**Background**

Small packing and laboratory cells still move vials, cartons and trays by hand, because industrial palletizers are too large for a bench. These users need a desktop four-axis palletizing robot arm: it picks a light load, keeps it upright, turns it and sets it down in rows and layers.

**Goals**

- Carry 1 kg, gripper included, with its centre of mass up to 50 mm off the tool axis.
- Reach at least 430 mm from the arm's turning axis to the tool axis.
- Bring the tool flange anywhere from 125 to 400 mm above the table, at every radius from 250 to 350 mm.
- Keep the tool axis upright in every position, and turn the load at least 180° each way.
- Swing at least 140° to each side.
- Move every axis at 250°/s or more.
- Return to a taught point within ±0.1 mm.
- Hold the arm up when power fails or the stop is pressed.

**Constraints**

- 200 arms a year.
- Bolts to tables with M6 threads at the corners of a 200 x 180 mm rectangle. Foot and plugs stay within 250 x 220 mm; leads may trail behind.
- At most 15 kg with its gripper, so that one person can place it.
- Supply: 48 V DC, 10 A, from an outside adapter. The controller is inside the arm.
- Tool face to ISO 9409-1-31.5-4-M5. A 4 mm air line and a signal socket are needed near the tool, with no loose lines along the arm.
- 16 inputs, 16 outputs, network, conveyor encoder and an outside stop switch.
- Indoors, 5 to 40 °C, IP20.
- The maker is a small robot builder with its own machining, printing and assembly. Its suppliers cover castings, forgings, sheet work, mouldings, extrusions, composites, springs, finishing, circuit boards, motors and gears.

---

### What the load asks of each joint

Reach and height set the skeleton. I take two 200 mm links, a shoulder 35 mm ahead of the turning axis and 259 mm above the table, and a tool axis 68 mm ahead of the wrist pivot. With the upper arm leaning 60° and the forearm level, reach is 35 + 173 + 200 + 68 = 476 mm.

At 350 mm radius the flange comes down to 111 mm and goes up to 470 mm. Those are the tightest values between 250 and 350 mm.

For the static loads I take 1 kg of payload, 0.5 kg of wrist, 0.6 kg of forearm and 1.3 kg of upper arm:

- Shoulder (J2): 9.81 x (2.1 x 0.173 + 1.3 x 0.087) = 4.7 N m.
- Elbow (J3): 9.81 x (1.5 x 0.2 + 0.6 x 0.1) = 3.5 N m.

### Keeping the load upright

| Choice | Taken | Alternative | Why it loses |
|---|---|---|---|
| Arm type | Jointed arm | Horizontal arm with a lifting quill | 275 mm of stroke stands above an arm that is itself over 400 mm high |
| Levelling | Two parallelograms | A motor at the wrist | One more drive, and its mass at the far end |
| Elbow drive | Crank and push rod from the turret | Motor and reducer at the elbow | 1.58 kg there adds 1.58 x 9.81 x 0.173 = 2.7 N m to J2 |
| Shoulder motors | Beside the axis, by belt | In line with the axis | 95 mm motors outside the cheeks make the turret about 300 mm wide, not 164 |
| Reducers | Strain wave, 50:1 | Planetary with 3 arcmin of play | 0.00087 x 476 = 0.4 mm at the tool |

The levelling pins sit 50 mm from the elbow, one 30° above level to the rear, the other 50° above level to the front. A front pin straight above the elbow would reach dead centre with the forearm hanging straight down, which is inside the range. At 50° the upper link keeps a lever of at least 50 x sin 25° = 21 mm.

The payload, 118 mm ahead of the wrist pivot, and the wrist give 1.5 N m, so the upper link carries about 70 N.

The crank and the forearm's tail are both 45 mm. The controller keeps the elbow 35° to 150° open, so the push rod's lever never falls below 22 mm.

### Torque against gears, motors and brakes

J1 to J3 each use a 200 W motor (0.64 N m, 3000 rpm) with a brake, a 40:40 toothed belt and a size 17 unit rated 11 N m, 23 N m at peak.

- J2 and J3 hold their loads with less than half the rated torque.
- At its rated current the motor gives 0.64 x 50 = 32 N m, an estimated 22 N m after the reducer's losses, so the drives allow no more current, to spare the gears.
- 3000 rpm gives at least 350°/s; I limit J1 to 300°/s and J2 and J3 to 290°/s.
- The brakes hold 32 N m at the joint. A brake that drops at full speed puts an estimated 26 N m on a unit that bears 48 N m for a moment.

J4 looks easy, since gravity doesn't turn an upright axis. But J1 at its peak accelerates the arm, about 0.45 kg m² when stretched, at 23 / 0.45 = 51 rad/s². That is 24 m/s² at the tool, and a mass 50 mm off the axis then pulls 1 x 24 x 0.05 = 1.2 N m. A bare 50 W motor gives 0.16 N m. A size 8, 50:1 unit gives 1.8 N m rated, and its bearing carries the tool.

### Two drives in a narrow turret

Two 8 mm cheeks are screwed to the turntable's sides, 96 mm apart. Each 95 mm motor lies between them, one facing each way, with its belt outside its cheek. One reducer's output carries the upper arm, the other the crank. The turret's front is 37 mm from the shoulder axis and the unit's radius is 31 mm, so with the cover's wall no larger unit fits.

Two 10 mm steel bars tie the cheeks together and carry polyurethane sleeves that end J2 and J3 both ways. J1 ends when an 8 mm pin meets buffers in a groove in the base's roof, 1.5° past each limit.

### Pivots with little play

All linkage pivots run on sealed ball bearings. Outer rings are pressed; inner rings slide onto turned pins. Screws clamp them, except on the rear link's four stub pins, which leave 0.05 mm of end play. No shims are needed.

### Lines through the joints

J1's reducer is hollow. An acetal sleeve with a 15 mm bore turns with the turret and keeps the harness off the fast shaft. Two slack loops in the base, about 300 mm each, take the twist and let the shell be lifted. The lines climb behind the rear link, cross the elbow in or under two sleeves, and run under the forearm's cover to an air port, a signal socket and the wrist.

### Making 200 a year

| Pieces | Material | Process | What it asks of the shape |
|---|---|---|---|
| Foot, base shell, turntable, links, wrist frame | 6061-T6 | Milled, anodised | Pocket corners a cutter can reach |
| Cheeks, elbow plates | 6061-T6 | Laser-cut blank, then machined | Flat plates; bearing and pilot bores finished by cutter |
| Fan plate, connector panel, slot plates | 5052-H32 | Laser-cut | Flat, 2 mm |
| Input shafts, stop bars, crank pin | 42CrMo4 | Turned | Round; keyways milled after |
| Pivot pins, elbow shaft | Stainless 303 | Turned | Round, with threads or screw flanges at the ends |
| Turret and link covers | ABS | Injection-moulded | 1° draft; 2.5 and 2 mm walls |
| Wrist cover | PA12 | Powder-printed | None; straight walls are allowed |
| Cable sleeve | Acetal | Turned, milled | Smooth, rounded bore |

Motors, reducers, belts, bearings, fans, connectors and the soft gripper are bought.

### Bench builds, then one stack

1. Fit drives, boards and heat spreader to the foot.
2. Hang the J1 drive under the shell's roof, add the turntable and sleeve, thread the harness, plug it in and lower the shell; then fit the fans and the panel.
3. Build each cheek on the bench with its reducer, motor, belt and link, then screw it to the turntable's side.
4. Pin on the forearm, elbow bracket, levelling links and wrist.
5. Set J1 to J3 to zero with 4 mm gauge pins, then fit the covers and tool.

For service, the fans come out with their plate, the turret covers bare both shoulder belts, and two holes in the base's roof reach the J1 motor's clamp screws.

### Check against the brief

| Target | Verdict |
|---|---|
| 1 kg, 50 mm off axis | Met by the drives; the linkage's stiffness is to be tested, and the tilting moment on J4's bearing has to be worked out |
| Reach 430 mm | Met: 476 mm |
| Flange 125 to 400 mm high | Met for the flange: 111 to 470 mm at the worst radius; the soft gripper's fingers touch the table at 133 mm |
| Upright tool, turned 180° each way | Upright: met by equal links. Turning: ±360° by the drive; the gripper's air tube over that turn is to be tested |
| Swing 140° each side | Met: 160° |
| 250°/s | Met by gearing: 290 to 300°/s |
| ±0.1 mm | To be tested |
| Holds without power | Met while the belts are whole: 32 N m against 4.7 N m; missed when a shoulder belt breaks |
| 250 x 220 mm, M6 pattern | Met for the foot, its four 6.6 mm holes and the terminal plugs: 220 x 200 mm. The power and network plugs aren't in the model yet; they must be chosen to fit the 30 mm left behind the foot |
| 15 kg | Met: the budget is 11.5 kg; the pieces add up to an estimated 12.8 kg |
| 48 V, 10 A | Not shown yet, despite a limit in the controller. With all axes at peak torque and full speed, their 371 W would take about 371 x 32 / 22 = 540 W at the motors, over the adapter's 480 W. So the controller accelerates moves of several axes more gently and holds the four motors to 300 W together. At an estimated 80% for motors and drives that draws 300 / 0.8 = 375 W; 36 W for the 24 V supply and 19 W for the brakes make 430 W, which leaves 50 W for the boards. The drive boards' converters can take 4 x 10.5 = 42 W of that, so the limit must be set anew from the measured draw. At full speed the axes then have 300 / 540 = 56% of their peak torque; the draw and the longer cycle are to be tested |
| Tool face, air, signals, ports | Tool face: met in bolt circle, recess, pin and rim. The rim is the standard's 40 mm, since one of 50 mm would keep out tools that reach over it; it has three spanner holes, as a fourth would break into the pin's hole. Lines: missed, with an open arch over the elbow, and from the forearm's ports the gripper's air tube loops freely. A guide on the elbow bracket must hold the arch, and the air port and the signal socket must move to the wrist; the room for all three has to be worked out. Ports: met by two 24-pole plugs for the inputs and outputs, a double network socket, an 8-pole conveyor plug and a 2-pole stop plug; the safety level of its single channel is still to be established |
| 40 °C, IP20 | Temperature: to be tested, with a start at 5 °C and with 45 °C air in the base. IP20: missed, since the arm's slot is 60 mm wide and lets the 12.5 mm probe in; it needs a screen that leaves the arm free to move |

These weak spots stay open. The arm is about a tenth over its mass budget. There is no balance spring, so the brakes alone hold it up. They sit on the motors, as do the encoders, so a broken belt would drop the arm unnoticed: the J2 and J3 brakes must move to the reducers' input shafts and shut when a belt breaks, and the width that they and the sensing add to the turret has to be worked out. J4 has neither brake nor hard stop, so only the gear's friction holds the tool when power is off; whether it needs them must be settled from the 1.2 N m above and the air tube's slack. The turret motors' tails clear the opposite cheek by only 1 mm, so their greatest length must be agreed with the supplier. Milling the base shell from solid wastes much of the block; this is not costed yet, and must be compared with a casting.

The model that follows doesn't yet have the moved brakes, the guided lines or the slot's screen. All three hold up its release: the brakes for safety, the lines and the screen because you asked for them.

design.py (build123d, millimetres) builds the pieces and their assembly, and ends with product, the parts list, where each made piece names the folder of its shop programs. Its other words: bodies: what moves as one, the first standing still; joins: how the copies of a body hold; joints: a tree, each at 0 in the pose drawn; loops: pins that close a linkage; couples: gears, screws, belts and cables; cables: drawn only; order: each copy with the way it comes from, and how far; show: about six seconds of the product at work; stands: false if it is held, hung or bolted down; mounted: what a wall, door or bench holds; yearly: how many are made in a year; spec: the ratings, loads, sizes and flows of such a product; drives: what moves each axis; tools: tool points with their payload; unit: two parts of one bought reducer or screw. Part 1 of 4:

FILE: design.py
"""HUMI IP1000, a four-axis desktop palletizing arm, with its soft gripper."""
import functools
import math

from build123d import *


def polar(radius, angle, centre=(0, 0)):
    return centre[0] + radius * math.cos(math.radians(angle)), centre[1] + radius * math.sin(math.radians(angle))


def circle_of(diameter, count, start=0.0, centre=(0, 0)):
    return [polar(diameter / 2, start + 360 * k / count, centre) for k in range(count)]


def corners_of(width, height, centre=(0, 0)):
    return [(centre[0] + i * width / 2, centre[1] + j * height / 2) for i in (-1, 1) for j in (-1, 1)]


# ---- Axes. Arm pieces are drawn from the side: x forward, y up, z across toward the robot's right.
SHOULDER = (35, 259)
LINK = 200
LEVEL_ARM, REAR_ANGLE, TOP_ANGLE = 50, 150, 50  # where the levelling links are pinned
CRANK = 45
TOOL_AHEAD, FLANGE_DROP = 68, 62
SWING, LEAN, PITCH, TWIST = 56, 27.5, -30, 53
# J3 counts the forearm's pitch from level. The controller also keeps the elbow between 35 and 150 degrees open, which the ranges leave out
J1_RANGE, J2_RANGE, J3_RANGE, J4_RANGE = (-160, 160), (-20, 60), (-100, 25), (-360, 360)
REAR_PIN, TOP_PIN = polar(LEVEL_ARM, REAR_ANGLE), polar(LEVEL_ARM, TOP_ANGLE)
REAR_PIVOT = polar(LEVEL_ARM, REAR_ANGLE, SHOULDER)
ELBOW = polar(LINK, 90 - LEAN, SHOULDER)
WRIST = polar(LINK, PITCH, ELBOW)

# ---- Fits and fasteners
PRESS, SEAT, SLIP, LEAD = 0.02, 0.01, 0.03, 0.3  # tight on a pin, tight on a bearing, free, lead-in
THREAD_PITCH = {2: 0.4, 2.5: 0.45, 3: 0.5, 4: 0.7, 5: 0.8, 6: 1, 8: 1.25, 12: 1}
CORE = {2: 1.6, 2.5: 2.05, 3: 2.5, 4: 3.3, 5: 4.2, 8: 6.8}
CLEAR = {2: 2.4, 2.5: 2.9, 3: 3.4, 4: 4.5, 5: 5.5, 6: 6.6}
CAP_HEAD = {2: (3.8, 1.5), 2.5: (4.5, 2), 3: (5.5, 2.5), 4: (7, 3), 5: (8.5, 4), 6: (10, 5)}  # ISO 4762: head, key
SUNK_HEAD, SUNK_SOCKET_HEAD = {2: 3.8, 3: 5.6}, 6  # ISO 7046, DIN 7991 M3
PIN, ROD_PIN, ELBOW_PIN, RACE_FLANGE, RACE, ELBOW_RACE = 6, 8, 8, 1.1, 5, 7  # pivots on sealed bearings
PIN_SEAT, ROD_SEAT, ELBOW_SEAT, INPUT_SEAT = 13, 16, 22, 24  # F686, F688, 608, F6802
# Outer rings are pressed; inner rings slide on their pins, and a screw clamps them against a bush in one ear of the fork
JOURNAL_PLAY, FORK_PLAY, END_PLAY, LAND = 0.01, 1, 0.05, 2  # a land is this much thicker than its journal
BUSH, BUSH_HEAD, BUSH_FLOOR = 5, 1, 2.3
GAUGE = 4  # the pins that set J1, J2 and J3 to zero while the turret's covers are off

# ---- Foot and base
FOOT, FOOT_R = (220, 200, 12), 5
TABLE_HOLES = corners_of(200, 180)
TABLE_GRIP = FOOT[2] + 1.6
FIXTURE_HOLES = corners_of(210, 120) + corners_of(120, 190)
RELIEF, RELIEF_DEPTH = (110, 90), 1
WELL, WELL_FLOOR = (176, 156), 4
BASE, BASE_R, BASE_TOP, BASE_EDGE = (200, 180), 25, 150, 3
BASE_WALL, BASE_ROOF, BASE_INNER_R, ROOF_RING, ROOF_SKIN, ROOF_RIB = 5, 8, 30, 11, 3.5, 40
BASE_SCREWS, BASE_SCREW_SEAT, BASE_DOWELS = corners_of(179, 159), 6, [(95, 71.5), (-95, -71.5)]
SHEET = 2
FAN_PLATE, FAN_Z, FAN_WINDOW, FAN_PLATE_SCREWS = (126, 76), 75.5, (106, 56), corners_of(118, 68)
FAN, FAN_DEPTH, FAN_HOLES, FAN_CENTRES = 50, 10, 40, [(-25.5, 0), (25.5, 0)]
FAN_SCREWS, CLINCH, CLINCH_LENGTH = [p for c in FAN_CENTRES for p in corners_of(FAN_HOLES, FAN_HOLES, c)], 4.2, 8  # in self-clinching standoffs
GRILLE_RINGS, GRILLE_SPOKE = [(0, 10.4), (12.4, 16.3), (18.3, 22.7)], 3
PANEL, PANEL_Z, PANEL_WINDOW, PANEL_SCREWS = (126, 86), 67.5, (118, 66), corners_of(118, 78)
PANEL_THREAD, POWER_BUTTON, POWER_INLET, AIR_INLET = 12, (50, 13), (50, -8.5), (-49, -8.5)
GRIP, GRIP_AT = (64, 16), (-6, 116)
VENT_AT, VENT_HOLE, VENT_PITCH, VENT_COUNT = (-50, 43), 2.6, 4.5, 10
KEY_HOLE = 4.2  # over the two screws that clamp the J1 motor

# ---- Boards
BOARD = 1.6
STACK_POSTS = [(x, y) for x in (-73, -25) for y in (-35, 38)]
STANDOFFS = (30, 25)
POWER_Z = FOOT[2]
CONTROL_Z = POWER_Z + BOARD + STANDOFFS[0]
IO_Z = CONTROL_Z + BOARD + STANDOFFS[1]
POWER_BOARD, POWER_AT = (64, 124), (-52, 0)
LOGIC_BOARD, LOGIC_AT = (76, 96), (-56, 7)
DRIVE_BOARD, DRIVE_HOLES, DRIVE_Y, DRIVE_Z = (64, 84), corners_of(56, 72), 42, 55
POWER_PLUGS = {"inlet": (-22, -55), "button": (-26, -46), "fan 1": (25.5, -56), "fan 2": (25.5, -47), "resistor": (24, 29), "logic": (22, 53), **{f"drive {n}": (10.5 * n - 35, 53) for n in (1, 2, 3, 4)}}
LOGIC_PLUGS = {"battery": (2, -43), "arm": (-17, 42), "bus": (-2, 42), "io": (11, 42), "logic": (26, 42)}
DRIVE_PLUGS = {"supply": (-1.5, 36.8), "motor": (-1.5, 27), "brake": (-15, 25), "encoder": (15.5, 35.5), "bus": (14.5, 27)}  # the two tall ones stand clear of the J1 motor
SPREADER, SPREADER_WEB, SPREADER_X = (148, 83, 11), 4, 4
SPREADER_PAD, SPREADER_PAD_AT, GAP_PAD = (48, 20), 8, 0.5
SPREADER_SCREWS = (-56, 0, 56)
LOOP_CLAMP, LOOP_CLAMP_REACH = 11, 11  # hold the harness on standoffs over the two rear posts
RESISTOR_AT, BATTERY_AT, ACCESSORY_SCREWS = (52, 58), (52, -58), [(-9, -10), (9, 10)]
# Sockets behind the panel: width, height, depth, place across (y)
IO_HEADER, IO_HEADER_Y = (39, 12, 16), (33.4, -8.6)
ENCODER_HEADER, ENCODER_Y = (19, 12, 16), 29.5
NETWORK_SOCKET, NETWORK_Y = (32.5, 13.6, 22), 0
STOP_HEADER, STOP_Y = (18.5, 8, 15), -30.6

# ---- Motors, belts and strain wave units
MOTOR, MOTOR_LENGTH, MOTOR_PILOT, MOTOR_PCD, MOTOR_SHAFT = 60, 95, 50, 70, 14
SMALL_MOTOR, SMALL_LENGTH, SMALL_PILOT, SMALL_PCD, SMALL_SHAFT, SMALL_SHAFT_END = 40, 55, 30, 46, 5, 11
MOTOR_TRAVEL = 2  # in the slots that tension a belt
RATIO, BELT_PITCH, TEETH, BELT_WIDTH, BELT_BACK = 50, 3, 40, 9, 1.3
SHORT_BELT, LONG_BELT = 243, 339
SHORT_SPAN, LONG_SPAN = (SHORT_BELT - TEETH * BELT_PITCH) / 2, (LONG_BELT - TEETH * BELT_PITCH) / 2
PULLEY_R, PULLEY_LENGTH, PULLEY_MID = TEETH * BELT_PITCH / math.tau - 0.38, 14.5, 8
J1_FLANGE, J1_PILOT, J1_OUTPUT, J1_PCD, J1_OUTPUT_PCD, J1_SHAFT, J1_BORE = 84, 64, 60, 74, 52, 25, 19
J1_SEAT_Z, J1_FLANGE_Z, J1_OUTPUT_Z, J1_PULLEY_Z, J1_MOTOR_Z = BASE_TOP - BASE_ROOF, 126, 155, 110, 103
J1_POSTS = [polar(J1_PCD / 2, a) for a in (60, 150, 210, 300)]
J1_SCREWS = [polar(J1_PCD / 2, a) for a in (0, 30, 90, 120, 180, 240, 270, 330)]
J1_CLAMP_SCREWS, J1_GUIDE_SCREWS = [[polar(MOTOR_PCD / 2, a, (SHORT_SPAN, 0)) for a in angles] for angles in ((45, -45), (135, -135))]
J1_DOWEL, J1_GAUGE = (J1_OUTPUT_PCD / 2, 0), (46, -58)  # the right cheek touches the gauge pin at J1 = 0
BRACKET, GUIDE_SHOULDER = 6, 5
STOP_R, STOP_ANGLE, STOP_PIN, STOP_GROOVE, STOP_DEPTH, STOP_SWEEP = 57, 146, 8, 10, 8, 170.5  # the pin meets a buffer 1.5 degrees past each limit
STOP_AT, STOP_ENDS = polar(STOP_R, STOP_ANGLE), (STOP_ANGLE - STOP_SWEEP, STOP_ANGLE + STOP_SWEEP)
GEAR, GEAR_LENGTH, GEAR_OUTPUT, GEAR_PILOT, GEAR_PCD, GEAR_OUTPUT_PCD = 62, 26.5, 45, 48, 56, 27
GEAR_DOWEL, GEAR_BORE, END_CAP = (0, -18.5), 10, 4

# ---- Turret
TURRET_FRONT, TURRET_BACK, TURRET_BOTTOM, TURRET_PEAK, TURRET_SLOPE = 72, -92, 156.5, 307, 6
TURRET_HALF, TURRET_WALL, TURRET_EDGE, TURRET_TOP_R, TURRET_LOW_R = 82, 2.5, 5, 35, 25
SLOT_HALF, SLOT_BACK_Z, SLOT_FRONT_Z, SEAM = 30, 278, 229, 0.2
DRAFT, SHUT_OFF, TURRET_BELLY = 1, 3, 0.7  # the covers are fullest at their seam
TURRET_SCREWS, TURRET_WEBS, TURRET_SCREW_SEAT = [(57.5, 288), (-27, 289), (57, 166.5), (-17, 167)], (44, 96, -56, -90), 65
SLOT_PLATE_SCREWS = [(-67, 283.5), (-49, 286.5)]
TURNTABLE_BACK, TURNTABLE_FRONT, TURNTABLE_Z, TURNTABLE_TOP = -54, 50, 153, 166
CHEEK_IN, CHEEK, CHEEK_WEB = 48, 8, 1.5
CHEEK_POCKET = [(-83, 234, 8), (-6, 234, 8), (-6, 269, 8), (-83, 278, 24)]
CHEEK_OUT, SLOT_STANDOFF = CHEEK_IN + CHEEK, CHEEK_IN - SLOT_HALF - SHEET
CHEEK_SCREWS, CHEEK_DOWELS = [(x, 162) for x in (-46, -8, 12, 42)], [(-32, 161), (26, 161)]
BASIN, BASIN_FLOOR, SLEEVE, SLEEVE_BORE, SLEEVE_END, SLEEVE_SCREWS = 38, 161, 18, 15, 107, [(0, -14), (0, 14)]
SLEEVE_FLANGE, TONGUE, TIE = 3, 5, 2.5
J3_BELT_ANGLE, J2_BELT_ANGLE = 271, 214.2  # from the shoulder to each motor
J3_MOTOR, J2_MOTOR = polar(SHORT_SPAN, J3_BELT_ANGLE, SHOULDER), polar(LONG_SPAN, J2_BELT_ANGLE, SHOULDER)
OUTPUT_FACE = CHEEK_IN - GEAR_LENGTH
HOUSING_RIM, HOUSING_IN, HOUSING_FLANGE, HOUSING_OUT = 44, 46, 59, 60
O_RING, O_RING_AT, O_GROOVE = (45, 1.5), 46, (45.7, 2)  # seals the housing in the strain wave unit's case
PULLEY_AT = HOUSING_OUT + RACE_FLANGE
INPUT_END, INPUT_STUB, INPUT_JOURNAL, END_WASHER = 35, 8, 15, 0.8
# The front bar ends J2 forward and J3 down, the rear one J2 back and J3 up, each 1 to 2 degrees past its limit
STOP_BARS, STOP_BAR, BUFFER, BUFFER_LENGTH = [(63.5, 235.6), (-6, 220.8)], 10, 16, 44
POST, POST_FLANGE, POST_SCREWS = 10, 22, [(-8, 0), (8, 0)]

# ---- Links
HUB_R, HUB_IN, HUB_FACE, HUB_SEAT = 24.5, 8.5, 23, 14
BEAM_HALF, BEAM_DEPTH, FORK_OUT, FORK_IN, FORK_STEP, FORK_ROOT = 20, 20, 24, 16.5, 181, 160
HORN_ROOT, HORN_REACH, HORN_R, ARM_HORN, CRANK_HORN, REAR_HORN, REAR_HORN_R = 14, 34, 4, 41.5, 81.5, 188, 8  # meet the stop bars
GAUGE_AT = polar(35, REAR_HORN)  # from the shoulder: a hole in each cheek, in the upper arm at J2 = 0 and in the crank at J3 = 0
ELBOW_PADS, ELBOW_PAD = [(38, 4), (156, 2)], 8  # place and height; the push rod's eyes meet them with the elbow 32 and 151 degrees open
CAP, CAP_THICK, CAP_SCREWS = 21, 3.5, circle_of(14.5, 3, 90)
FOREARM_HALF, FOREARM_ROOT_R, FOREARM_TIP_R, EYE_R = 15, 12, 7.5, 9.5
FOREARM_BOSS_R, FOREARM_TAIL_R, TIP_HALF, OVERRUN = 13.5, 8.5, 13.1, 4  # the links stay clear while J3's buffer gives
NARROW_HALF, ROD_HALF, ROD_EYE_R, ROD_DEPTH, CRANK_EYE_R, CRANK_PIN_HEAD = 9.5, RACE - RACE_FLANGE, 10, 13, 10.5, (12, 1.5)
ROD_FACE, LINK_FACE, TIP_FACE = [half + RACE_FLANGE for half in (ROD_HALF, NARROW_HALF, TIP_HALF)]  # of their bearings
ROD_GAP, PLATE_IN, PLATE = ROD_FACE + FORK_PLAY, LINK_FACE + FORK_PLAY, 4
PLATE_OUT, ELBOW_FACE, TAIL_BUSH = PLATE_IN + PLATE, PLATE_IN - RACE_FLANGE, NARROW_HALF - ROD_FACE
ELBOW_HALF, ELBOW_CROWN_R, ELBOW_SCREW_SEAT = 24.5, 85, 21
ELBOW_TIES, ELBOW_SCREW, SPACER = [(20.5, 52.5), (-39.5, 44.5)], (-9.5, 12.3), 7
SCALLOP = (31.5, 20.8, -8)  # room for the forearm cover's bosses when the forearm hangs
REAR_IN, REAR_OUT, REAR_BACK, REAR_WEB, CRANK_OUT = 17.2, 22.5, -26, 3, 16.2
STUB_FLANGE, STUB_SCREWS = (18, 2), [(-6.8, 0), (6.8, 0)]
COVER_WALL, COVER_EDGE = 2, 1.2
COVER_ROOT = COVER_WALL / 2  # inside, where a flank meets the back wall
CUP, CUP_COLLAR, CUP_WELL, COVER_SCREW_SEAT = 8, 10, 6.6, 24.5  # cups, bonded into the link covers, sink their screws
REAR_COVER_BACK, REAR_COVER_FRONT, REAR_COVER_TOP, REAR_COVER_WALL_ENDS = -39.5, 29, 215, (13.4, 195.5)
REAR_COVER_HALF, REAR_COVER_TAPER, REAR_COVER_SCREWS = (28, 31), (76, 141), [(-16, 20), (-16, 180)]  # both covers are measured across at their screws
FORE_COVER_TOP, FORE_COVER_BOTTOM, FORE_COVER_END, FORE_COVER_HALF, FORE_COVER_WALL_END = 18, -41, 15, 30.5, 11.5
FORE_COVER_SCREWS, FORE_SCREW_SEAT, SIGNAL_PORT, AIR_PORT = [(16, 4), (184, 4)], 24, 121, 153
REAR_CLAMPS, FORE_CLAMP = (48, 140), 100  # hold the harness on each side of the elbow
ELBOW_PORT = 13.5  # how far under the cover the air line comes in

# ---- Wrist and tool
WRIST_HALF, WRIST_WALL, WRIST_TOP, WRIST_BOTTOM, WRIST_FRONT, WRIST_HEEL, WRIST_NOSE_R = 22.5, 2, 38.5, -41, 91, 28, 11
FRAME_HALF, FRAME_FLOOR, WRIST_GAP = 20.3, -31, 15.5
WRIST_SCREWS = [(TOOL_AHEAD + dx, -37.8) for dx in (-12.5, 12.5)]
NOSE, NOSE_HEIGHT, NOSE_PCD = 42, 8.5, 35  # the case of the J4 strain wave unit
J4_OUTPUT, J4_OUTPUT_Z, J4_OUTPUT_PCD, J4_SCREW_SEAT, J4_DOWEL = 22, 9, 13, 6.2, 3
FLANGE, FLANGE_THICK, SPANNER_HOLE = 40, 10, (6, 4)
FLANGE_PCD, FLANGE_RECESS, FLANGE_PIN = 31.5, 20, 5  # ISO 9409-1-31.5-4-M5
TIER, HEAD_TOP, HEAD_BOTTOM, MOUNT_TOP, MOUNT_BOTTOM, TIER_NECK, SOCKET_TOP = 60, 9, -28, -31.5, -75, 42, -14
LOCK_ANGLE, LOCK_Z, LOCK_FLAT, LOCK_NOTCH, CLIP_ANGLE, PORT_ANGLE, PORT_Z, PORT_FLAT = 115, -20, 26, 17, 205, 25, -65, (28.5, -72, -37)
WAIST, WAIST_ENDS, MOUNT_BORE, TOOL_PIN_END = 41.4, (-17, -24), 26, -19  # between two short lands, so that the neck can't wedge
LOCK_SEAT, LOCK_DRAW = 6, 0.4  # the cone seat lies this much under the screw, which so draws the mount up
GRIPPER_TOP, FINGER_ROOT, FINGER_TIP, FINGER, VIAL_NECK = -78, -102, -132.5, 15, 21


# ---- Drawing aids
def outline(corners):
    """A flat face through corners (x, y) or (x, y, radius)."""
    points = [Vector(c[0], c[1]) for c in corners]
    runs = []
    for k, (corner, here) in enumerate(zip(corners, points)):
        back, on = (points[k - 1] - here).normalized(), (points[(k + 1) % len(points)] - here).normalized()
        radius, half = (corner[2] if len(corner) > 2 else 0), math.radians(back.get_angle(on)) / 2
        reach = radius / math.tan(half)
        runs.append([here + back * reach, here + (back + on).normalized() * (radius / math.sin(half) - radius), here + on * reach] if radius else [here])
    return closed(runs)


def wrapped(discs):
    """The face inside a band laid anticlockwise round discs (x, y, radius); a negative radius presses it in."""
    normals = []
    for a, b in zip(discs, [*discs[1:], discs[0]]):
        normals.append(math.degrees(math.atan2(b[1] - a[1], b[0] - a[0]) - math.acos((a[2] - b[2]) / math.dist(a[:2], b[:2]))))
    runs = []
    for k, (x, y, radius) in enumerate(discs):
        sweep = (normals[k] - normals[k - 1]) % 360 - (360 if radius < 0 else 0)
        runs.append([Vector(*polar(radius, normals[k - 1] + sweep * share, (x, y))) for share in ((0, 0.5, 1) if radius else (0,))])
    return closed(runs)


def closed(runs):
    edges = []
    for run, following in zip(runs, [*runs[1:], runs[0]]):
        if len(run) == 3:
            edges.append(Edge.make_three_point_arc(*run))
        if (following[0] - run[-1]).length > 1e-6:
            edges.append(Edge.make_line(run[-1], following[0]))
    face = Face(Wire(edges))
    return face if face.normal_at().Z > 0 else -face


def inside_corners(sketch):
    """The sharp corners of a sketch that a cutter must round."""
    face = sketch.face()
    return [v for v in face.vertices() if sum(face.is_inside(Vector(*polar(0.2, a, (v.X, v.Y)))) for a in range(5, 360, 10)) > 19]


def level(z):
    return Plane.XY.offset(z)


def slab(face, low, high, mode=Mode.ADD, plane=Plane.XY):
    """Extrudes a flat face between two levels over a plane."""
    extrude(plane.offset(low) * face, high - low, dir=plane.z_dir, mode=mode)


def oblong(width, height, radius=0, centre=(0, 0)):
    a, b, c, d = corners_of(width, height, centre)
    return outline([(*p, radius) for p in (a, c, d, b)])


def mirrored(flank):
    """The face between a flank of corners (along, across, radius) and its mirror image."""
    return outline(flank + [(u, -v, *r) for u, v, *r in reversed(flank)])


def disc(diameter, centre=(0, 0)):
    return Face(Wire.make_circle(diameter / 2, Plane(origin=centre)))


def turned(profile, mode=Mode.ADD):
    """Revolves a profile of (radius, z) corners about z, at each location."""
    add(Solid.revolve(Plane.XZ * outline(profile), 360, Axis.Z), mode=mode)


def on(plane, points):
    return Locations(*[Location(plane) * Pos(*p) for p in points])


def under(z):
    """Places for holes that go up from an underside at z; x and y stay as seen from above."""
    return lambda points: Locations(*[Pos(*p, z) * Rot(180, 0, 0) for p in points])


def radial(angle, radius, z):
    """A place on a round piece's side, with its z pointing outward."""
    return Rot(0, 0, angle) * Pos(radius, 0, z) * Rot(0, 90, 0)


def drilled(diameter, depth, sink=0, seat=None):
    """A hole down from each location, countersunk to a diameter or counterbored (diameter, depth)."""
    r = diameter / 2
    mouth = [(seat[0] / 2, 0), (seat[0] / 2, -seat[1]), (r, -seat[1])] if seat else [(sink / 2, 0), (r, r - sink / 2)] if sink else [(r, 0)]
    turned([(0, 0), *mouth, (r, -depth), (0, -depth)], Mode.SUBTRACT)


def reamed(diameter, depth, through=True):
    """A fitting bore with a lead-in at each mouth; a blind one has room under the reamer."""
    r = diameter / 2
    end = [(r, LEAD - depth), (r + LEAD, -depth), (0, -depth)] if through else [(r, -depth), (r - 0.1, -depth), (r - 0.1, -depth - 1), (0, -depth - 1)]
    turned([(0, 0), (r + LEAD, 0), (r, -LEAD), *end], Mode.SUBTRACT)


def tapped(size, depth):
    """A blind thread; its core hole is three pitches deeper."""
    floor = -depth - 3 * THREAD_PITCH[size]
    turned([(0, 0), (size / 2, 0), (size / 2, -depth), (CORE[size] / 2, -depth), (CORE[size] / 2, floor), (0, floor)], Mode.SUBTRACT)


def slot(centre, angle, width, travel):
    return wrapped([(*polar(way * travel / 2, angle, centre), width / 2) for way in (-1, 1)])


def hexagon(flats):
    return outline(circle_of(flats / math.cos(math.pi / 6), 6))


# ---- Base
FAN_WALL = Plane(origin=(0, -BASE[1] / 2, FAN_Z), x_dir=(1, 0, 0), z_dir=(0, -1, 0))
PANEL_WALL = Plane(origin=(-BASE[0] / 2, 0, PANEL_Z), x_dir=(0, -1, 0), z_dir=(-1, 0, 0))
VENT_WALL = Plane(origin=(0, BASE[1] / 2, 0), x_dir=(-1, 0, 0), z_dir=(0, 1, 0))


def make_foot_plate():
    length, width, height = FOOT
    with BuildPart() as part:
        slab(oblong(length, width, FOOT_R), 0, height)
        with BuildSketch() as relief:
            Rectangle(RELIEF[0], width + 40)
            Rectangle(length + 40, RELIEF[1])
        extrude(relief.sketch, RELIEF_DEPTH, mode=Mode.SUBTRACT)
        # The well takes the J1 motor's tail and leaves seats for the electrics
        with BuildSketch(level(WELL_FLOOR)) as well:
            RectangleRounded(*WELL, 30)
            add(oblong(40, 72, 8, (SHORT_SPAN + MOTOR / 2 - 18, 0)))
            add(oblong(SPREADER[2], width, 0, (SPREADER_X, 0)), mode=Mode.SUBTRACT)
            for x, y in (RESISTOR_AT, BATTERY_AT):
                add(oblong(30, 60, 4, (x, y + math.copysign(15, y))), mode=Mode.SUBTRACT)
            fillet([v for v in well.vertices() if v.X > SPREADER_X - 6 and abs(v.Y) > 70 and any(abs(v.X - x) < 0.01 for x in (SPREADER_X - 5.5, SPREADER_X + 5.5, RESISTOR_AT[0] - 15, RESISTOR_AT[0] + 15))], 5.5)
            with Locations(*STACK_POSTS):
                Circle(3.5, mode=Mode.SUBTRACT)
        extrude(well.sketch, height, mode=Mode.SUBTRACT)
        with on(level(height), TABLE_HOLES):
            drilled(CLEAR[6], height)
        with on(level(height), FIXTURE_HOLES):
            drilled(3.2, height)
        with on(level(height), STACK_POSTS + [(x + dx, y + dy) for x, y in (RESISTOR_AT, BATTERY_AT) for dx, dy in ACCESSORY_SCREWS]):
            tapped(3, 7)
        with under(0)(BASE_SCREWS):
            drilled(CLEAR[4], height, seat=(8, BASE_SCREW_SEAT))
        with under(0)([(SPREADER_X, y) for y in SPREADER_SCREWS]):
            drilled(CLEAR[3], height, seat=(6.2, BASE_SCREW_SEAT))
        with on(level(height), BASE_DOWELS):
            reamed(3 - PRESS, 5, through=False)
    return part.part


def make_base_shell():
    with BuildPart() as part:
        slab(oblong(*BASE, BASE_R), FOOT[2], BASE_TOP)
        fillet(part.edges().group_by(Axis.Z)[-1], BASE_EDGE)
        room, ceiling = oblong(BASE[0] - 2 * BASE_WALL, BASE[1] - 2 * BASE_WALL, BASE_INNER_R), BASE_TOP - ROOF_RING
        slab(room, FOOT[2], ceiling, Mode.SUBTRACT)
        slab(disc(J1_FLANGE + 2), ceiling, J1_SEAT_Z, Mode.SUBTRACT)
        with BuildSketch(level(ceiling)) as bays:  # the roof is pocketed between two ribs
            add(room)
            Circle(STOP_R + STOP_GROOVE / 2 + 3, mode=Mode.SUBTRACT)
            Rectangle(BASE[0], ROOF_RIB, mode=Mode.SUBTRACT)
            Rectangle(ROOF_RIB, BASE[1], mode=Mode.SUBTRACT)
            fillet([v for v in bays.vertices() if min(abs(v.X), abs(v.Y)) < ROOF_RIB / 2 + 1], 11)
        extrude(bays.sketch, ROOF_RING - ROOF_SKIN, mode=Mode.SUBTRACT)
        with on(level(BASE_TOP), [(0, 0)]):
            reamed(J1_PILOT, BASE_ROOF)
        with on(level(BASE_TOP), J1_SCREWS):
            drilled(CLEAR[3], BASE_ROOF, seat=(6.2, 3.4))
        with on(level(BASE_TOP), J1_CLAMP_SCREWS):
            drilled(KEY_HOLE, ROOF_RING)
        with on(level(BASE_TOP), [J1_GAUGE]):
            drilled(GAUGE + SLIP, ROOF_SKIN, sink=GAUGE + 2 * LEAD)
        with BuildSketch(level(BASE_TOP)) as groove:  # for the J1 stop pin
            SlotArc(Edge.make_circle(STOP_R, start_angle=STOP_ENDS[0], end_angle=STOP_ENDS[1]), STOP_GROOVE)
        extrude(groove.sketch, -STOP_DEPTH, mode=Mode.SUBTRACT)
        for wall, plate, window, screws in ((FAN_WALL, FAN_PLATE, FAN_WINDOW, FAN_PLATE_SCREWS), (PANEL_WALL, PANEL, PANEL_WINDOW, PANEL_SCREWS)):
            slab(oblong(plate[0] + 0.6, plate[1] + 0.6, 3.3), -SHEET, 0, Mode.SUBTRACT, wall)
            slab(oblong(*window, 5.5), -BASE_WALL - 2, 0, Mode.SUBTRACT, wall)
            with on(wall, screws):
                drilled(3, BASE_WALL + 2)
        slab(oblong(*GRIP, 4, (-GRIP_AT[0], GRIP_AT[1])), -BASE_WALL - 2, 0, Mode.SUBTRACT, VENT_WALL)
        with on(VENT_WALL, [(-VENT_AT[0], VENT_AT[1])]), GridLocations(VENT_PITCH, VENT_PITCH, VENT_COUNT, VENT_COUNT):
            drilled(VENT_HOLE, BASE_WALL + 2)
        with under(FOOT[2])(BASE_SCREWS):
            tapped(4, 12)
        with under(FOOT[2])(BASE_DOWELS):
            drilled(3.1, 5, sink=3.7)
    return part.part


def make_fan_plate():
    with BuildPart() as part:
        with BuildSketch() as grille:
            for inner, outer in reversed(GRILLE_RINGS):
                Circle(outer)
                if inner:
                    Circle(inner, mode=Mode.SUBTRACT)
            for angle in (0, 60, 120):
                Rectangle(FAN, GRILLE_SPOKE, rotation=angle, mode=Mode.SUBTRACT)
        with BuildSketch() as plate:
            RectangleRounded(*FAN_PLATE, 3)
            with Locations(*FAN_CENTRES):
                add(grille.sketch, mode=Mode.SUBTRACT)
        extrude(plate.sketch, -SHEET)
        with on(Plane.XY, FAN_PLATE_SCREWS):
            drilled(CLEAR[3], SHEET, sink=SUNK_SOCKET_HEAD)
        with on(Plane.XY, FAN_SCREWS):
            drilled(CLINCH, SHEET)
    return part.part


def make_connector_panel():
    sockets = [(IO_HEADER, y, IO_Z) for y in IO_HEADER_Y] + [(ENCODER_HEADER, ENCODER_Y, CONTROL_Z), (NETWORK_SOCKET, NETWORK_Y, CONTROL_Z), (STOP_HEADER, STOP_Y, CONTROL_Z)]
    with BuildPart() as part:
        with BuildSketch() as plate:
            RectangleRounded(*PANEL, 3)
            for (width, height, _), y, z in sockets:
                add(oblong(width + 0.8, height + 0.8, 0.4, (-y, z + BOARD + height / 2 - PANEL_Z)), mode=Mode.SUBTRACT)
            with Locations(POWER_BUTTON, POWER_INLET, AIR_INLET):
                Circle(PANEL_THREAD / 2 + 0.15, mode=Mode.SUBTRACT)
        extrude(plate.sketch, -SHEET)
        with on(Plane.XY, PANEL_SCREWS):
            drilled(CLEAR[3], SHEET, sink=SUNK_SOCKET_HEAD)
    return part.part


def make_heat_spreader():
    """Stands on edge between the four drives, in the fans' stream."""
    length, height, thick = SPREADER
    centres = [(-DRIVE_Y, DRIVE_Z - FOOT[2]), (DRIVE_Y, DRIVE_Z - FOOT[2])]
    screws = [(x + dx, y + dy) for x, y in centres for dx, dy in DRIVE_HOLES]
    shape = outline([(-length / 2, 0), (length / 2, 0), (length / 2, height, 3), (10, height, 2), (10, 50, 8), (-10, 50, 8), (-10, height, 2), (-length / 2, height, 3)])
    with BuildPart() as part:
        slab(shape, -SPREADER_WEB / 2, SPREADER_WEB / 2)
        for x, y in centres:
            slab(oblong(*SPREADER_PAD, 3, (x, y + SPREADER_PAD_AT)), GAP_PAD - thick / 2, thick / 2 - GAP_PAD)
        for x in SPREADER_SCREWS:
            slab(outline([(x - 3.5, 0), (x + 3.5, 0), (x + 3.5, 13, 3.4), (x - 3.5, 13, 3.4)]), -3.5, 3.5)
        with on(Plane.XY, screws):
            Cylinder(3.3, thick)
        with on(level(thick / 2), screws):
            drilled(3, thick)
        with on(Plane.XZ, [(x, 0) for x in SPREADER_SCREWS]):
            tapped(3, 8)
    return part.part


def bare_board(size, holes):
    with BuildPart() as part:
        slab(oblong(*size, 2), 0, BOARD)
        with on(level(BOARD), holes):
            drilled(3.2, BOARD)
    return part.part


def stack_holes(centre):
    return [(x - centre[0], y - centre[1]) for x, y in STACK_POSTS]


def make_power_board():
    return bare_board(POWER_BOARD, stack_holes(POWER_AT))


def make_controller_board():
    return bare_board(LOGIC_BOARD, stack_holes(LOGIC_AT))


def make_io_board():
    return bare_board(LOGIC_BOARD, stack_holes(LOGIC_AT))


def make_drive_board():
    return bare_board(DRIVE_BOARD, DRIVE_HOLES)


def make_motor_bracket():
    """Hangs the J1 motor under the strain wave unit."""
    front, rise = SHORT_SPAN + MOTOR / 2, J1_FLANGE_Z - J1_MOTOR_Z
    with BuildPart() as part:
        slab(outline([(front, -31, 5), (front, 31, 5), (34, 31, 12), (19, 40, 7), (-38, 24, 6), (-38, -24, 6), (19, -40, 7), (34, -31, 12)]), 0, BRACKET)
        with on(Plane.XY, J1_POSTS):
            Cylinder(4.5, rise, align=(Align.CENTER, Align.CENTER, Align.MIN))
        slab(disc(36), 0, BRACKET, Mode.SUBTRACT)
        slab(slot((SHORT_SPAN, 0), 0, MOTOR_PILOT + 0.2, MOTOR_TRAVEL), 0, BRACKET, Mode.SUBTRACT)
        for screws, width in ((J1_CLAMP_SCREWS, CLEAR[4]), (J1_GUIDE_SCREWS, GUIDE_SHOULDER + 0.2)):
            for screw in screws:
                slab(slot(screw, 0, width, MOTOR_TRAVEL), 0, BRACKET, Mode.SUBTRACT)
        with on(level(rise), J1_POSTS):
            drilled(CLEAR[3], rise)
    return part.part


# ---- Turret
def make_turntable():
    with BuildPart() as part:
        slab(oblong(TURNTABLE_FRONT - TURNTABLE_BACK, 2 * CHEEK_IN, 1, ((TURNTABLE_FRONT + TURNTABLE_BACK) / 2, 0)), TURNTABLE_Z, TURNTABLE_TOP)
        with under(TURNTABLE_Z)([(0, 0)]):
            drilled(J1_OUTPUT, J1_OUTPUT_Z - TURNTABLE_Z, sink=J1_OUTPUT + 2 * LEAD)
        slab(disc(BASIN), BASIN_FLOOR, TURNTABLE_TOP, Mode.SUBTRACT)
        for x, y, length in ((39.5, 0, 62), (-42, -6, 50)):  # lightening pockets
            slab(oblong(14, length, 5.5, (x, y)), TURNTABLE_Z + 3, TURNTABLE_TOP, Mode.SUBTRACT)
        with on(level(BASIN_FLOOR), [(0, 0)]):
            drilled(SLEEVE + 0.2, BASIN_FLOOR - TURNTABLE_Z)
        with on(level(BASIN_FLOOR), SLEEVE_SCREWS):
            drilled(3, BASIN_FLOOR - TURNTABLE_Z)
        with on(level(TURNTABLE_TOP), circle_of(J1_OUTPUT_PCD, 12, 15)):
            drilled(CLEAR[3], TURNTABLE_TOP - TURNTABLE_Z, seat=(6.2, TURNTABLE_TOP - BASIN_FLOOR))
        with on(level(TURNTABLE_TOP), [STOP_AT]):
            reamed(STOP_PIN - PRESS, TURNTABLE_TOP - TURNTABLE_Z)
        with on(level(TURNTABLE_TOP), [J1_DOWEL]):
            reamed(3 - PRESS, TURNTABLE_TOP - J1_OUTPUT_Z)
        for turn in (90, -90):
            with Locations(*[Pos(x, -math.copysign(CHEEK_IN, turn), z) * Rot(turn, 0, 0) for x, z in CHEEK_SCREWS]):
                tapped(3, 8)
            with Locations(*[Pos(x, -math.copysign(CHEEK_IN, turn), z) * Rot(turn, 0, 0) for x, z in CHEEK_DOWELS]):
                reamed(4 - PRESS, 8, through=False)
    return part.part


def make_cable_sleeve():
    """Turns with the turret and keeps the harness off the fast hollow shaft; a tie binds the harness to its tongue."""
    length, bore, tube, top = BASIN_FLOOR - SLEEVE_END, SLEEVE_BORE / 2, SLEEVE / 2, SLEEVE_FLANGE + TONGUE
    with BuildPart() as part:
        turned([(bore, 0.6 - length), (bore + 0.6, -length), (tube - LEAD, -length), (tube, LEAD - length), (tube, 0), (17, 0), (17, SLEEVE_FLANGE), (tube, SLEEVE_FLANGE), (tube, top), (bore + 0.8, top), (bore, top - 0.8)])
        slab(oblong(SLEEVE, 2 * SLEEVE, 0, (tube, 0)), SLEEVE_FLANGE, top, Mode.SUBTRACT)
        with on(level(SLEEVE_FLANGE), SLEEVE_SCREWS):
            drilled(CLEAR[3], SLEEVE_FLANGE)
    return part.part


def turret_corners(inset):
    """The turret's side outline, drawn in by inset: front foot, front top, back top, back foot."""
    front, back, bottom, slope = TURRET_FRONT - inset, TURRET_BACK + inset, TURRET_BOTTOM + inset, math.radians(TURRET_SLOPE)
    top = lambda x: TURRET_PEAK - (TURRET_FRONT - x) * math.tan(slope) - inset / math.cos(slope)
    return [(front, bottom, TURRET_LOW_R - inset), (front, top(front), TURRET_TOP_R - inset), (back, top(back), TURRET_TOP_R - inset), (back, bottom, TURRET_LOW_R - inset)]


def make_cheek():
    """One plate serves both sides of the turret, and shuts the belt off from the arm's slot."""
    with BuildPart() as part:
        with BuildSketch() as plate:
            add(outline(turret_corners(TURRET_WALL + 0.8)))
            add(oblong(TURNTABLE_FRONT - TURNTABLE_BACK, 14, 1, ((TURNTABLE_FRONT + TURNTABLE_BACK) / 2, TURNTABLE_Z + 7.5)))
            for centre, angle in ((J2_MOTOR, J2_BELT_ANGLE), (J3_MOTOR, J3_BELT_ANGLE)):
                add(slot(centre, angle, MOTOR_PILOT + 0.4, MOTOR_TRAVEL), mode=Mode.SUBTRACT)
                for screw in circle_of(MOTOR_PCD, 4, 45, centre):
                    add(slot(screw, angle, CLEAR[4], MOTOR_TRAVEL), mode=Mode.SUBTRACT)
        extrude(plate.sketch, CHEEK)
        slab(outline(CHEEK_POCKET), CHEEK_WEB, CHEEK, Mode.SUBTRACT)
        for points, diameter in (([SHOULDER], GEAR_PILOT), ([REAR_PIVOT], POST), (CHEEK_DOWELS, 4 + SLIP), ([(SHOULDER[0] + GAUGE_AT[0], SHOULDER[1] + GAUGE_AT[1])], GAUGE + SLIP)):
            with on(level(CHEEK), points):
                reamed(diameter, CHEEK)
        post_screws = [(REAR_PIVOT[0] + x, REAR_PIVOT[1] + y) for x, y in POST_SCREWS]
        for points, diameter in ((circle_of(GEAR_PCD, 8, 22.5, SHOULDER) + CHEEK_SCREWS, CLEAR[3]), (STOP_BARS, CLEAR[4]), (TURRET_SCREWS + SLOT_PLATE_SCREWS + post_screws, 3)):
            with on(level(CHEEK), points):
                drilled(diameter, CHEEK)
    return part.part


def make_input_housing():
    """Centres a strain wave unit in its cheek and carries the input shaft's bearings."""
    bore, spigot, floor = (INPUT_SEAT - SEAT) / 2, (GEAR_PILOT - SLIP) / 2, O_GROOVE[0] / 2
    near, far = O_RING_AT - O_GROOVE[1] / 2, O_RING_AT + O_GROOVE[1] / 2
    with BuildPart() as part:
        turned([(bore + LEAD, HOUSING_IN), (20, HOUSING_IN), (20, HOUSING_RIM), (spigot - LEAD, HOUSING_RIM), (spigot, HOUSING_RIM + LEAD), (spigot, near), (floor, near), (floor, far), (spigot, far),
                (spigot, CHEEK_OUT), (GEAR / 2, CHEEK_OUT), (GEAR / 2, HOUSING_FLANGE),
                (16, HOUSING_FLANGE), (16, HOUSING_OUT), (bore + LEAD, HOUSING_OUT), (bore, HOUSING_OUT - LEAD), (bore, HOUSING_IN + LEAD)])
        with on(level(HOUSING_FLANGE), circle_of(GEAR_PCD, 8, 22.5)):
            drilled(CLEAR[3], HOUSING_FLANGE - CHEEK_OUT)
    return part.part


COLLAR_AT = HOUSING_IN - RACE_FLANGE - 2
# DIN 6885 keys on the input shaft: width, length, middle, floor
WAVE_KEY, PULLEY_KEY = (2, 6, INPUT_END + 4.2, INPUT_STUB / 2 - 1.2), (5, 10, PULLEY_AT + PULLEY_MID, MOTOR_SHAFT / 2 - 3)


def make_input_shaft():
    """From the pulley to the wave generator, which an end screw draws against the collar."""
    stub, journal, seat, start, end = (INPUT_STUB - 0.01) / 2, (INPUT_JOURNAL + 0.01) / 2, (MOTOR_SHAFT - 0.01) / 2, INPUT_END + 0.2, PULLEY_AT + PULLEY_LENGTH
    with BuildPart() as part:
        turned([(0, start), (stub - LEAD, start), (stub, start + LEAD), (stub, COLLAR_AT), (8.8, COLLAR_AT), (8.8, COLLAR_AT + 2), (journal, COLLAR_AT + 2),
                (journal, PULLEY_AT - 0.8), (seat, PULLEY_AT - 0.3), (seat, end - 0.5), (seat - 0.5, end), (0, end)])
        for width, length, middle, floor in (WAVE_KEY, PULLEY_KEY):
            slab(slot((0, middle), 90, width, length - width), floor, 10, Mode.SUBTRACT, Plane.YZ)
        with under(start)([(0, 0)]):
            tapped(3, 6.5)
    return part.part


def make_stop_bar():
    """Ties the cheeks together and carries a buffer."""
    r = STOP_BAR / 2
    with BuildPart() as part:
        turned([(0, -CHEEK_IN), (r - LEAD, -CHEEK_IN), (r, LEAD - CHEEK_IN), (r, CHEEK_IN - LEAD), (r - LEAD, CHEEK_IN), (0, CHEEK_IN)])
        with Locations(Pos(0, 0, CHEEK_IN), Pos(0, 0, -CHEEK_IN) * Rot(180, 0, 0)):
            tapped(4, 10)
    return part.part


def make_link_post():
    """Reaches in from a cheek to the rear link's lower bearing."""
    shoulder, journal, body = REAR_OUT + RACE_FLANGE + END_PLAY, (PIN - JOURNAL_PLAY) / 2, (POST - SLIP) / 2
    with BuildPart() as part:
        turned([(0, shoulder - RACE), (journal - LEAD, shoulder - RACE), (journal, shoulder - RACE + LEAD), (journal, shoulder), (4, shoulder), (4, shoulder + 1), (body, shoulder + 2),
                (body, CHEEK_OUT), (POST_FLANGE / 2, CHEEK_OUT), (POST_FLANGE / 2, CHEEK_OUT + 3), (0, CHEEK_OUT + 3)])
        with on(level(CHEEK_OUT + 3), POST_SCREWS):
            drilled(CLEAR[3], 3)
    return part.part


def turret_form(inset, top):
    """The covers' drafted form from the seam out, drawn in by inset."""
    with BuildPart() as part:
        extrude(outline(turret_corners(inset - TURRET_BELLY)), top, taper=DRAFT)
        fillet(part.edges().group_by(Axis.Z)[-1], TURRET_EDGE - inset)
    return part.part


def turret_openings():
    """The slot for the arm, the step under it and the notch for the turntable, with their shut-off angles."""
    slot_side = outline([(-100, SLOT_BACK_Z), (50, SLOT_BACK_Z), (50, SLOT_FRONT_Z), (80, SLOT_FRONT_Z), (80, 320), (-100, 320)])
    step = outline([(TURRET_FRONT - 3, 184), (79, 184), (79, SLOT_FRONT_Z + 5), (TURRET_FRONT - 3, SLOT_FRONT_Z + 5)])
    notch = oblong(TURNTABLE_FRONT - TURNTABLE_BACK + 6, 16, 0, ((TURNTABLE_FRONT + TURNTABLE_BACK) / 2, TURRET_BOTTOM - 0.5))
    with BuildPart() as part:
        extrude(step, SLOT_HALF, taper=SHUT_OFF)
        extrude(oblong(40, 80, 0, (TURRET_FRONT - 0.6 + 20, 209)), SLOT_HALF, taper=DRAFT, mode=Mode.INTERSECT)
        extrude(slot_side, SLOT_HALF, taper=SHUT_OFF)
        extrude(notch, CHEEK_OUT, taper=SHUT_OFF)
    return part.part


@functools.cache
def make_right_turret_cover():
    skin, room = turret_form(0, TURRET_HALF), turret_form(TURRET_WALL, TURRET_HALF - TURRET_WALL)
    with BuildPart() as bosses:
        for point, angle in zip(TURRET_SCREWS, TURRET_WEBS):
            with Locations(point):
                turned([(0, CHEEK_OUT), (3.2, CHEEK_OUT), (3.3, TURRET_SCREW_SEAT - 3), (4.7, TURRET_SCREW_SEAT - 2), (4.9, TURRET_HALF - 1), (0, TURRET_HALF - 1)])
            extrude(level(CHEEK_OUT) * slot(polar(6, angle, point), angle, 1.1, 12), TURRET_HALF - CHEEK_OUT - 1, taper=-DRAFT / 2)
        add(skin, mode=Mode.INTERSECT)
    with BuildPart() as part:
        add(skin)
        add(room, mode=Mode.SUBTRACT)
        add(bosses.part)
        add(turret_openings(), mode=Mode.SUBTRACT)
        slab(oblong(400, 800), 0, SEAM, Mode.SUBTRACT)
        with on(Plane.XY, TURRET_SCREWS):
            turned([(0, CHEEK_OUT), (CLEAR[3] / 2 + 0.1, CHEEK_OUT), (CLEAR[3] / 2, TURRET_SCREW_SEAT), (3, TURRET_SCREW_SEAT), (3.2, TURRET_HALF), (0, TURRET_HALF)], Mode.SUBTRACT)
    return part.part


def make_left_turret_cover():
    with BuildPart() as part:
        add(make_right_turret_cover().mirror(Plane.XY))
    return part.part


def make_slot_plate():
    with BuildPart() as part:
        with BuildSketch() as plate:
            add(outline(turret_corners(TURRET_WALL + 0.4)))
            add(outline([(-100, 240), (-55, 240), (-43, 252), (-43, 310), (-100, 310)]), mode=Mode.INTERSECT)
        extrude(plate.sketch, SHEET)
        with on(level(SHEET), SLOT_PLATE_SCREWS):
            drilled(CLEAR[3], SHEET)
    return part.part


# ---- Linkage
def hub_holes(inner_face):
    """The pilot, the screw circle and the dowel of a strain wave unit's output."""
    with on(level(HUB_FACE), [(0, 0)]):
        drilled(GEAR_OUTPUT, HUB_FACE - OUTPUT_FACE, sink=GEAR_OUTPUT + 2 * LEAD)
    with under(inner_face)(circle_of(GEAR_OUTPUT_PCD, 8, 22.5)):
        drilled(CLEAR[4], HUB_FACE, seat=(7.6, HUB_SEAT - inner_face))
    with on(level(OUTPUT_FACE), [GEAR_DOWEL]):
        reamed(4 - PRESS, OUTPUT_FACE - inner_face)


def make_upper_arm():
    half, root_in = BEAM_DEPTH / 2, -4.5
    with BuildPart() as part:
        with BuildSketch() as side:
            add(slot((0, LINK / 2), 90, BEAM_DEPTH, LINK))
            Circle(HUB_R)
            add(wrapped([(0, 0, HORN_ROOT), (*polar(HORN_REACH, ARM_HORN), HORN_R), (0, HUB_R, half - 1)]))
            fillet(inside_corners(side), 8)
        slab(side.face(), -FORK_OUT, FORK_OUT)
        slab(mirrored([(-40, BEAM_HALF), (FORK_STEP, BEAM_HALF, FORK_OUT - BEAM_HALF), (FORK_STEP, FORK_OUT + 1), (LINK + 20, FORK_OUT + 1)]), -50, 50, Mode.INTERSECT, Plane.YZ)
        slab(disc(2 * HUB_R), HUB_IN, HUB_FACE)
        # Room for the crank and the push rod
        slab(oblong(100, 84, 0, (0, 0)), -FORK_OUT, root_in, Mode.SUBTRACT)
        slab(outline([(-50, -42), (50, -42), (50, 42), (half, 42), (half, 19, 4), (-half, 19, 4), (-half, 42), (-50, 42)]), root_in, HUB_IN, Mode.SUBTRACT)
        slab(mirrored([(FORK_ROOT, FORK_IN - 1, 5.5), (LINK - 14, FORK_IN), (LINK + 20, FORK_IN)]), -half, half, Mode.SUBTRACT, Plane.YZ)
        slab(oblong(FORK_ROOT - 62, 2 * BEAM_HALF - 9, 5.5, ((FORK_ROOT + 42) / 2, 0)), -half, half - 4, Mode.SUBTRACT, Plane.YZ)
        with BuildSketch() as tail:
            Circle(HUB_R)
            add(wrapped([(0, 0, HORN_ROOT), (*polar(CRANK, REAR_HORN), REAR_HORN_R)]))
            fillet(inside_corners(tail), 8)
        slab(tail.face(), HUB_IN, CRANK_OUT)
        hub_holes(HUB_IN)
        with on(level(CRANK_OUT), [GAUGE_AT]):
            reamed(GAUGE + SLIP, CRANK_OUT - HUB_IN)
        with on(level(FORK_OUT), [(0, LINK)]):
            reamed(ELBOW_PIN + LAND, 2 * FORK_OUT)
        with on(level(FORK_OUT), [(x, LINK + y) for x, y in CAP_SCREWS]):
            drilled(2, 2 * FORK_OUT)
    return part.part


def make_crank():
    """Coaxial with the shoulder; it faces the left cheek, so its y points down."""
    (head, sunk), thick = CRANK_PIN_HEAD, CRANK_OUT - ROD_GAP
    with BuildPart() as part:
        slab(disc(2 * HUB_R), ROD_GAP, HUB_FACE)
        with BuildSketch(level(ROD_GAP)) as side:
            add(wrapped([(0, 0, 19), (-CRANK, 0, CRANK_EYE_R)]))
            add(wrapped([(0, 0, HORN_ROOT), (*polar(HORN_REACH, -CRANK_HORN), HORN_R)]))
            Circle(HUB_R)
            fillet(inside_corners(side), 5.5)
        extrude(side.sketch, thick)
        hub_holes(ROD_GAP)
        with on(level(CRANK_OUT), [(GAUGE_AT[0], -GAUGE_AT[1])]):
            reamed(GAUGE + SLIP, thick)
        slab(disc(head + 2, (-CRANK, 0)), CRANK_OUT - sunk, CRANK_OUT, Mode.SUBTRACT)
        with on(level(CRANK_OUT - sunk), [(-CRANK, 0)]):
            reamed(ROD_PIN + LAND, thick - sunk)
    return part.part


def make_crank_pin():
    """Pressed into the crank up to its head; a screw clamps the push rod's inner rings against its land."""
    (head, sunk), journal, land, end = CRANK_PIN_HEAD, (ROD_PIN - JOURNAL_PLAY) / 2, (ROD_PIN + LAND + 1.5 * PRESS) / 2, ROD_FACE - 0.2
    with BuildPart() as part:
        turned([(0, -CRANK_OUT), (head / 2 - LEAD, -CRANK_OUT), (head / 2, LEAD - CRANK_OUT), (head / 2, sunk - CRANK_OUT), (land, sunk - CRANK_OUT), (land, -ROD_FACE - 0.2), (land - 0.2, -ROD_FACE),
                (journal, -ROD_FACE), (journal, end - LEAD), (journal - LEAD, end), (0, end)])
        with on(level(end), [(0, 0)]):
            tapped(5, 9.5)
    return part.part

def fork_pin(diameter, face, bush):
    """Its land slides in the fork's right ear; its end stops short of the bush's floor, so that the screw clamps the inner rings."""
    journal, land, end = (diameter - JOURNAL_PLAY) / 2, (diameter + LAND - 2 * JOURNAL_PLAY) / 2, BUSH_FLOOR + 0.5 - face - bush - BUSH_HEAD
    with BuildPart() as part:
        turned([(0, end), (journal - LEAD, end), (journal, end + LEAD), (journal, face), (land - 0.2, face), (land, face + 0.2), (land, face + bush - LEAD), (land - LEAD, face + bush), (0, face + bush)])
        with under(end)([(0, 0)]):
            tapped(3, 7)
    return part.part


def make_tail_pin():
    return fork_pin(ROD_PIN, ROD_FACE, TAIL_BUSH)


def make_upper_link_pin():
    return fork_pin(PIN, LINK_FACE, BUSH)


def make_wrist_pin():
    return fork_pin(PIN, TIP_FACE, BUSH)


def fork_bush(diameter, length):
    """Pressed into the fork's left ear up to its head; the inner ring lies on z = 0."""
    bore, body, top = (diameter + SLIP) / 2, (diameter + LAND + PRESS) / 2, length + BUSH_HEAD
    with BuildPart() as part:
        turned([(bore + 0.2, 0), (body - 0.2, 0), (body, 0.2), (body, length), (diameter / 2 + LAND, length), (diameter / 2 + LAND, top), (0, top), (0, top - BUSH_FLOOR), (bore, top - BUSH_FLOOR), (bore, 0.2)])
        with on(level(top), [(0, 0)]):
            drilled(CLEAR[3], BUSH_FLOOR, sink=SUNK_HEAD[3])
    return part.part


def make_pivot_bush():
    return fork_bush(PIN, BUSH)


def make_tail_bush():
    return fork_bush(ROD_PIN, TAIL_BUSH)


def ring_spacer(diameter, seat, half):
    """Lies between two inner rings, and keeps itself near the middle of its link's bore until the pin comes."""
    bore, nose, body = diameter / 2 + 0.05, (diameter + LAND) / 2 + 0.1, seat / 2 - 0.2
    with BuildPart() as part:
        turned([(bore, -half), (nose, -half), (nose, 0.5 - half), (body, 0.5 - half), (body, half - 0.5), (nose, half - 0.5), (nose, half), (bore, half)])
    return part.part


def make_link_spacer():
    return ring_spacer(PIN, PIN_SEAT, LINK_FACE - RACE)


def make_wrist_spacer():
    return ring_spacer(PIN, PIN_SEAT, TIP_FACE - RACE)


def make_forearm_spacer():
    return ring_spacer(ELBOW_PIN, ELBOW_SEAT - 2, ELBOW_FACE - ELBOW_RACE)


def make_rear_link_pin():
    """A stub, since the forearm's tail swings between the two."""
    (flange, thick), journal, land, shoulder = STUB_FLANGE, (PIN - JOURNAL_PLAY) / 2, (PIN + LAND - 2 * JOURNAL_PLAY) / 2, PLATE_OUT + RACE_FLANGE + END_PLAY
    with BuildPart() as part:
        turned([(0, shoulder - RACE), (journal - LEAD, shoulder - RACE), (journal, shoulder - RACE + LEAD), (journal, shoulder), (land - 0.2, shoulder), (land, shoulder + 0.2),
                (land, REAR_OUT), (flange / 2, REAR_OUT), (flange / 2, REAR_OUT + thick), (0, REAR_OUT + thick)])
        with on(level(REAR_OUT + thick), STUB_SCREWS):
            drilled(CLEAR[2], thick)
    return part.part


def make_push_rod():
    with BuildPart() as part:
        with BuildSketch() as side:
            add(oblong(ROD_DEPTH, LINK, 0, (0, LINK / 2)))
            with Locations((0, 0), (0, LINK)):
                Circle(ROD_EYE_R)
            fillet(inside_corners(side), 10)
        slab(side.face(), -ROD_HALF, ROD_HALF)
        with on(level(ROD_HALF), [(0, 0), (0, LINK)]):
            reamed(ROD_SEAT - SEAT, 2 * ROD_HALF)
    return part.part


def make_forearm():
    shoulder = ELBOW_FACE - ELBOW_RACE
    with BuildPart() as part:
        with BuildSketch() as side:
            add(wrapped([(0, 0, FOREARM_ROOT_R), (LINK, 0, FOREARM_TIP_R)]))
            add(wrapped([(0, 0, FOREARM_ROOT_R), (-CRANK, 0, FOREARM_TAIL_R)]))
            Circle(FOREARM_BOSS_R)
            add(disc(2 * EYE_R, (LINK, 0)))
            fillet(inside_corners(side), 8)
            add(disc(2 * EYE_R + 6, polar(LEVEL_ARM + 1, TOP_ANGLE - J3_RANGE[1] - OVERRUN + 3)), mode=Mode.SUBTRACT)  # for the upper link's eye
        slab(side.face(), -FOREARM_HALF, FOREARM_HALF)
        # Narrow where the elbow plates and the wrist's bush pass, forked for the push rod, hollow underneath
        relief = outline([(-60, -20), (16, -20), (16, -9, 8), polar(80, J3_RANGE[1] - OVERRUN, (16, -9)), (-60, 20)])
        for face, half in ((relief, NARROW_HALF), (oblong(30, 30, 0, (LINK + 15 - EYE_R, 0)), TIP_HALF)):
            slab(face, half, FOREARM_HALF, Mode.SUBTRACT)
            slab(face, -FOREARM_HALF, -half, Mode.SUBTRACT)
        slab(oblong(60, 2 * ROD_GAP, 3.5, (-44, 0)), -15, 15, Mode.SUBTRACT, Plane.XZ)
        slab(oblong(122, 2 * FOREARM_HALF - 7, 5.5, (122, 0)), -4.5, 15, Mode.SUBTRACT, Plane.XZ)
        seat = (ELBOW_SEAT - SEAT) / 2
        mouth = [(seat - 1, shoulder), (seat, shoulder), (seat, NARROW_HALF - LEAD), (seat + LEAD, NARROW_HALF), (0, NARROW_HALF)]
        turned([*[(r, -z) for r, z in reversed(mouth)], *mouth], Mode.SUBTRACT)
        with on(level(NARROW_HALF), [(-CRANK, 0)]):
            reamed(ROD_PIN + LAND, 2 * NARROW_HALF)
        with on(level(TIP_HALF), [(LINK, 0)]):
            reamed(PIN_SEAT - SEAT, 2 * TIP_HALF)
    return part.part


def make_rear_link():
    """Holds the elbow level; the harness climbs behind its web."""
    side = [(0, 0, 10), (14, 48, -20), (14, LINK - 48, -20), (0, LINK, 10), (REAR_BACK + 6, LINK - 18, 6), (REAR_BACK + 6, 18, 6)]
    with BuildPart() as part:
        slab(wrapped(side), -REAR_OUT, REAR_OUT)
        slab(oblong(50, LINK + 40, 0, (REAR_BACK + REAR_WEB + 25, LINK / 2)), -REAR_IN, REAR_IN, Mode.SUBTRACT)
        for end, length in ((0, 60), (LINK, 72)):
            slab(oblong(length, 2 * REAR_IN, 8, (end, 0)), -40, 0, Mode.SUBTRACT, Plane.YZ)
        slab(oblong(2 * (CRANK + ROD_EYE_R), 2 * PLATE_IN, 8, (LINK, 0)), -40, 0, Mode.SUBTRACT, Plane.YZ)  # for the forearm's tail and the push rod's eye
        for way in (1, -1):
            slab(oblong(60, LINK - 64, 0, (0, LINK / 2)), *sorted((way * REAR_OUT, way * (REAR_IN + 3))), Mode.SUBTRACT)
        for y, diameter in ((0, PIN_SEAT - SEAT), (LINK, PIN + LAND)):
            with on(level(REAR_OUT), [(0, y)]):
                reamed(diameter, 2 * REAR_OUT)
        for points, size in ((REAR_COVER_SCREWS, 3), ([(x, LINK + y) for x, y in STUB_SCREWS], 2)):
            with on(level(REAR_OUT), points):
                drilled(size, 2 * REAR_OUT)
    return part.part


def make_upper_link():
    """Holds the wrist level."""
    (near, high), (far, _) = FORE_COVER_SCREWS
    with BuildPart() as part:
        with BuildSketch() as side:
            add(oblong(LINK, 6, 0, (LINK / 2, -3)))
            add(wrapped([(0, 0, EYE_R), (near, high - 3, 7)]))
            add(wrapped([(LINK, 0, EYE_R), (far, high - 3, 7)]))
            fillet(inside_corners(side), 6)
        slab(side.face(), -NARROW_HALF, NARROW_HALF)
        with on(level(NARROW_HALF), [(0, 0), (LINK, 0)]):
            reamed(PIN_SEAT - SEAT, 2 * NARROW_HALF)
        with on(level(NARROW_HALF), FORE_COVER_SCREWS):
            drilled(CORE[3], 2 * NARROW_HALF)
            drilled(3, 7.5)
        with under(-NARROW_HALF)(FORE_COVER_SCREWS):
            drilled(3, 7.5)
    return part.part
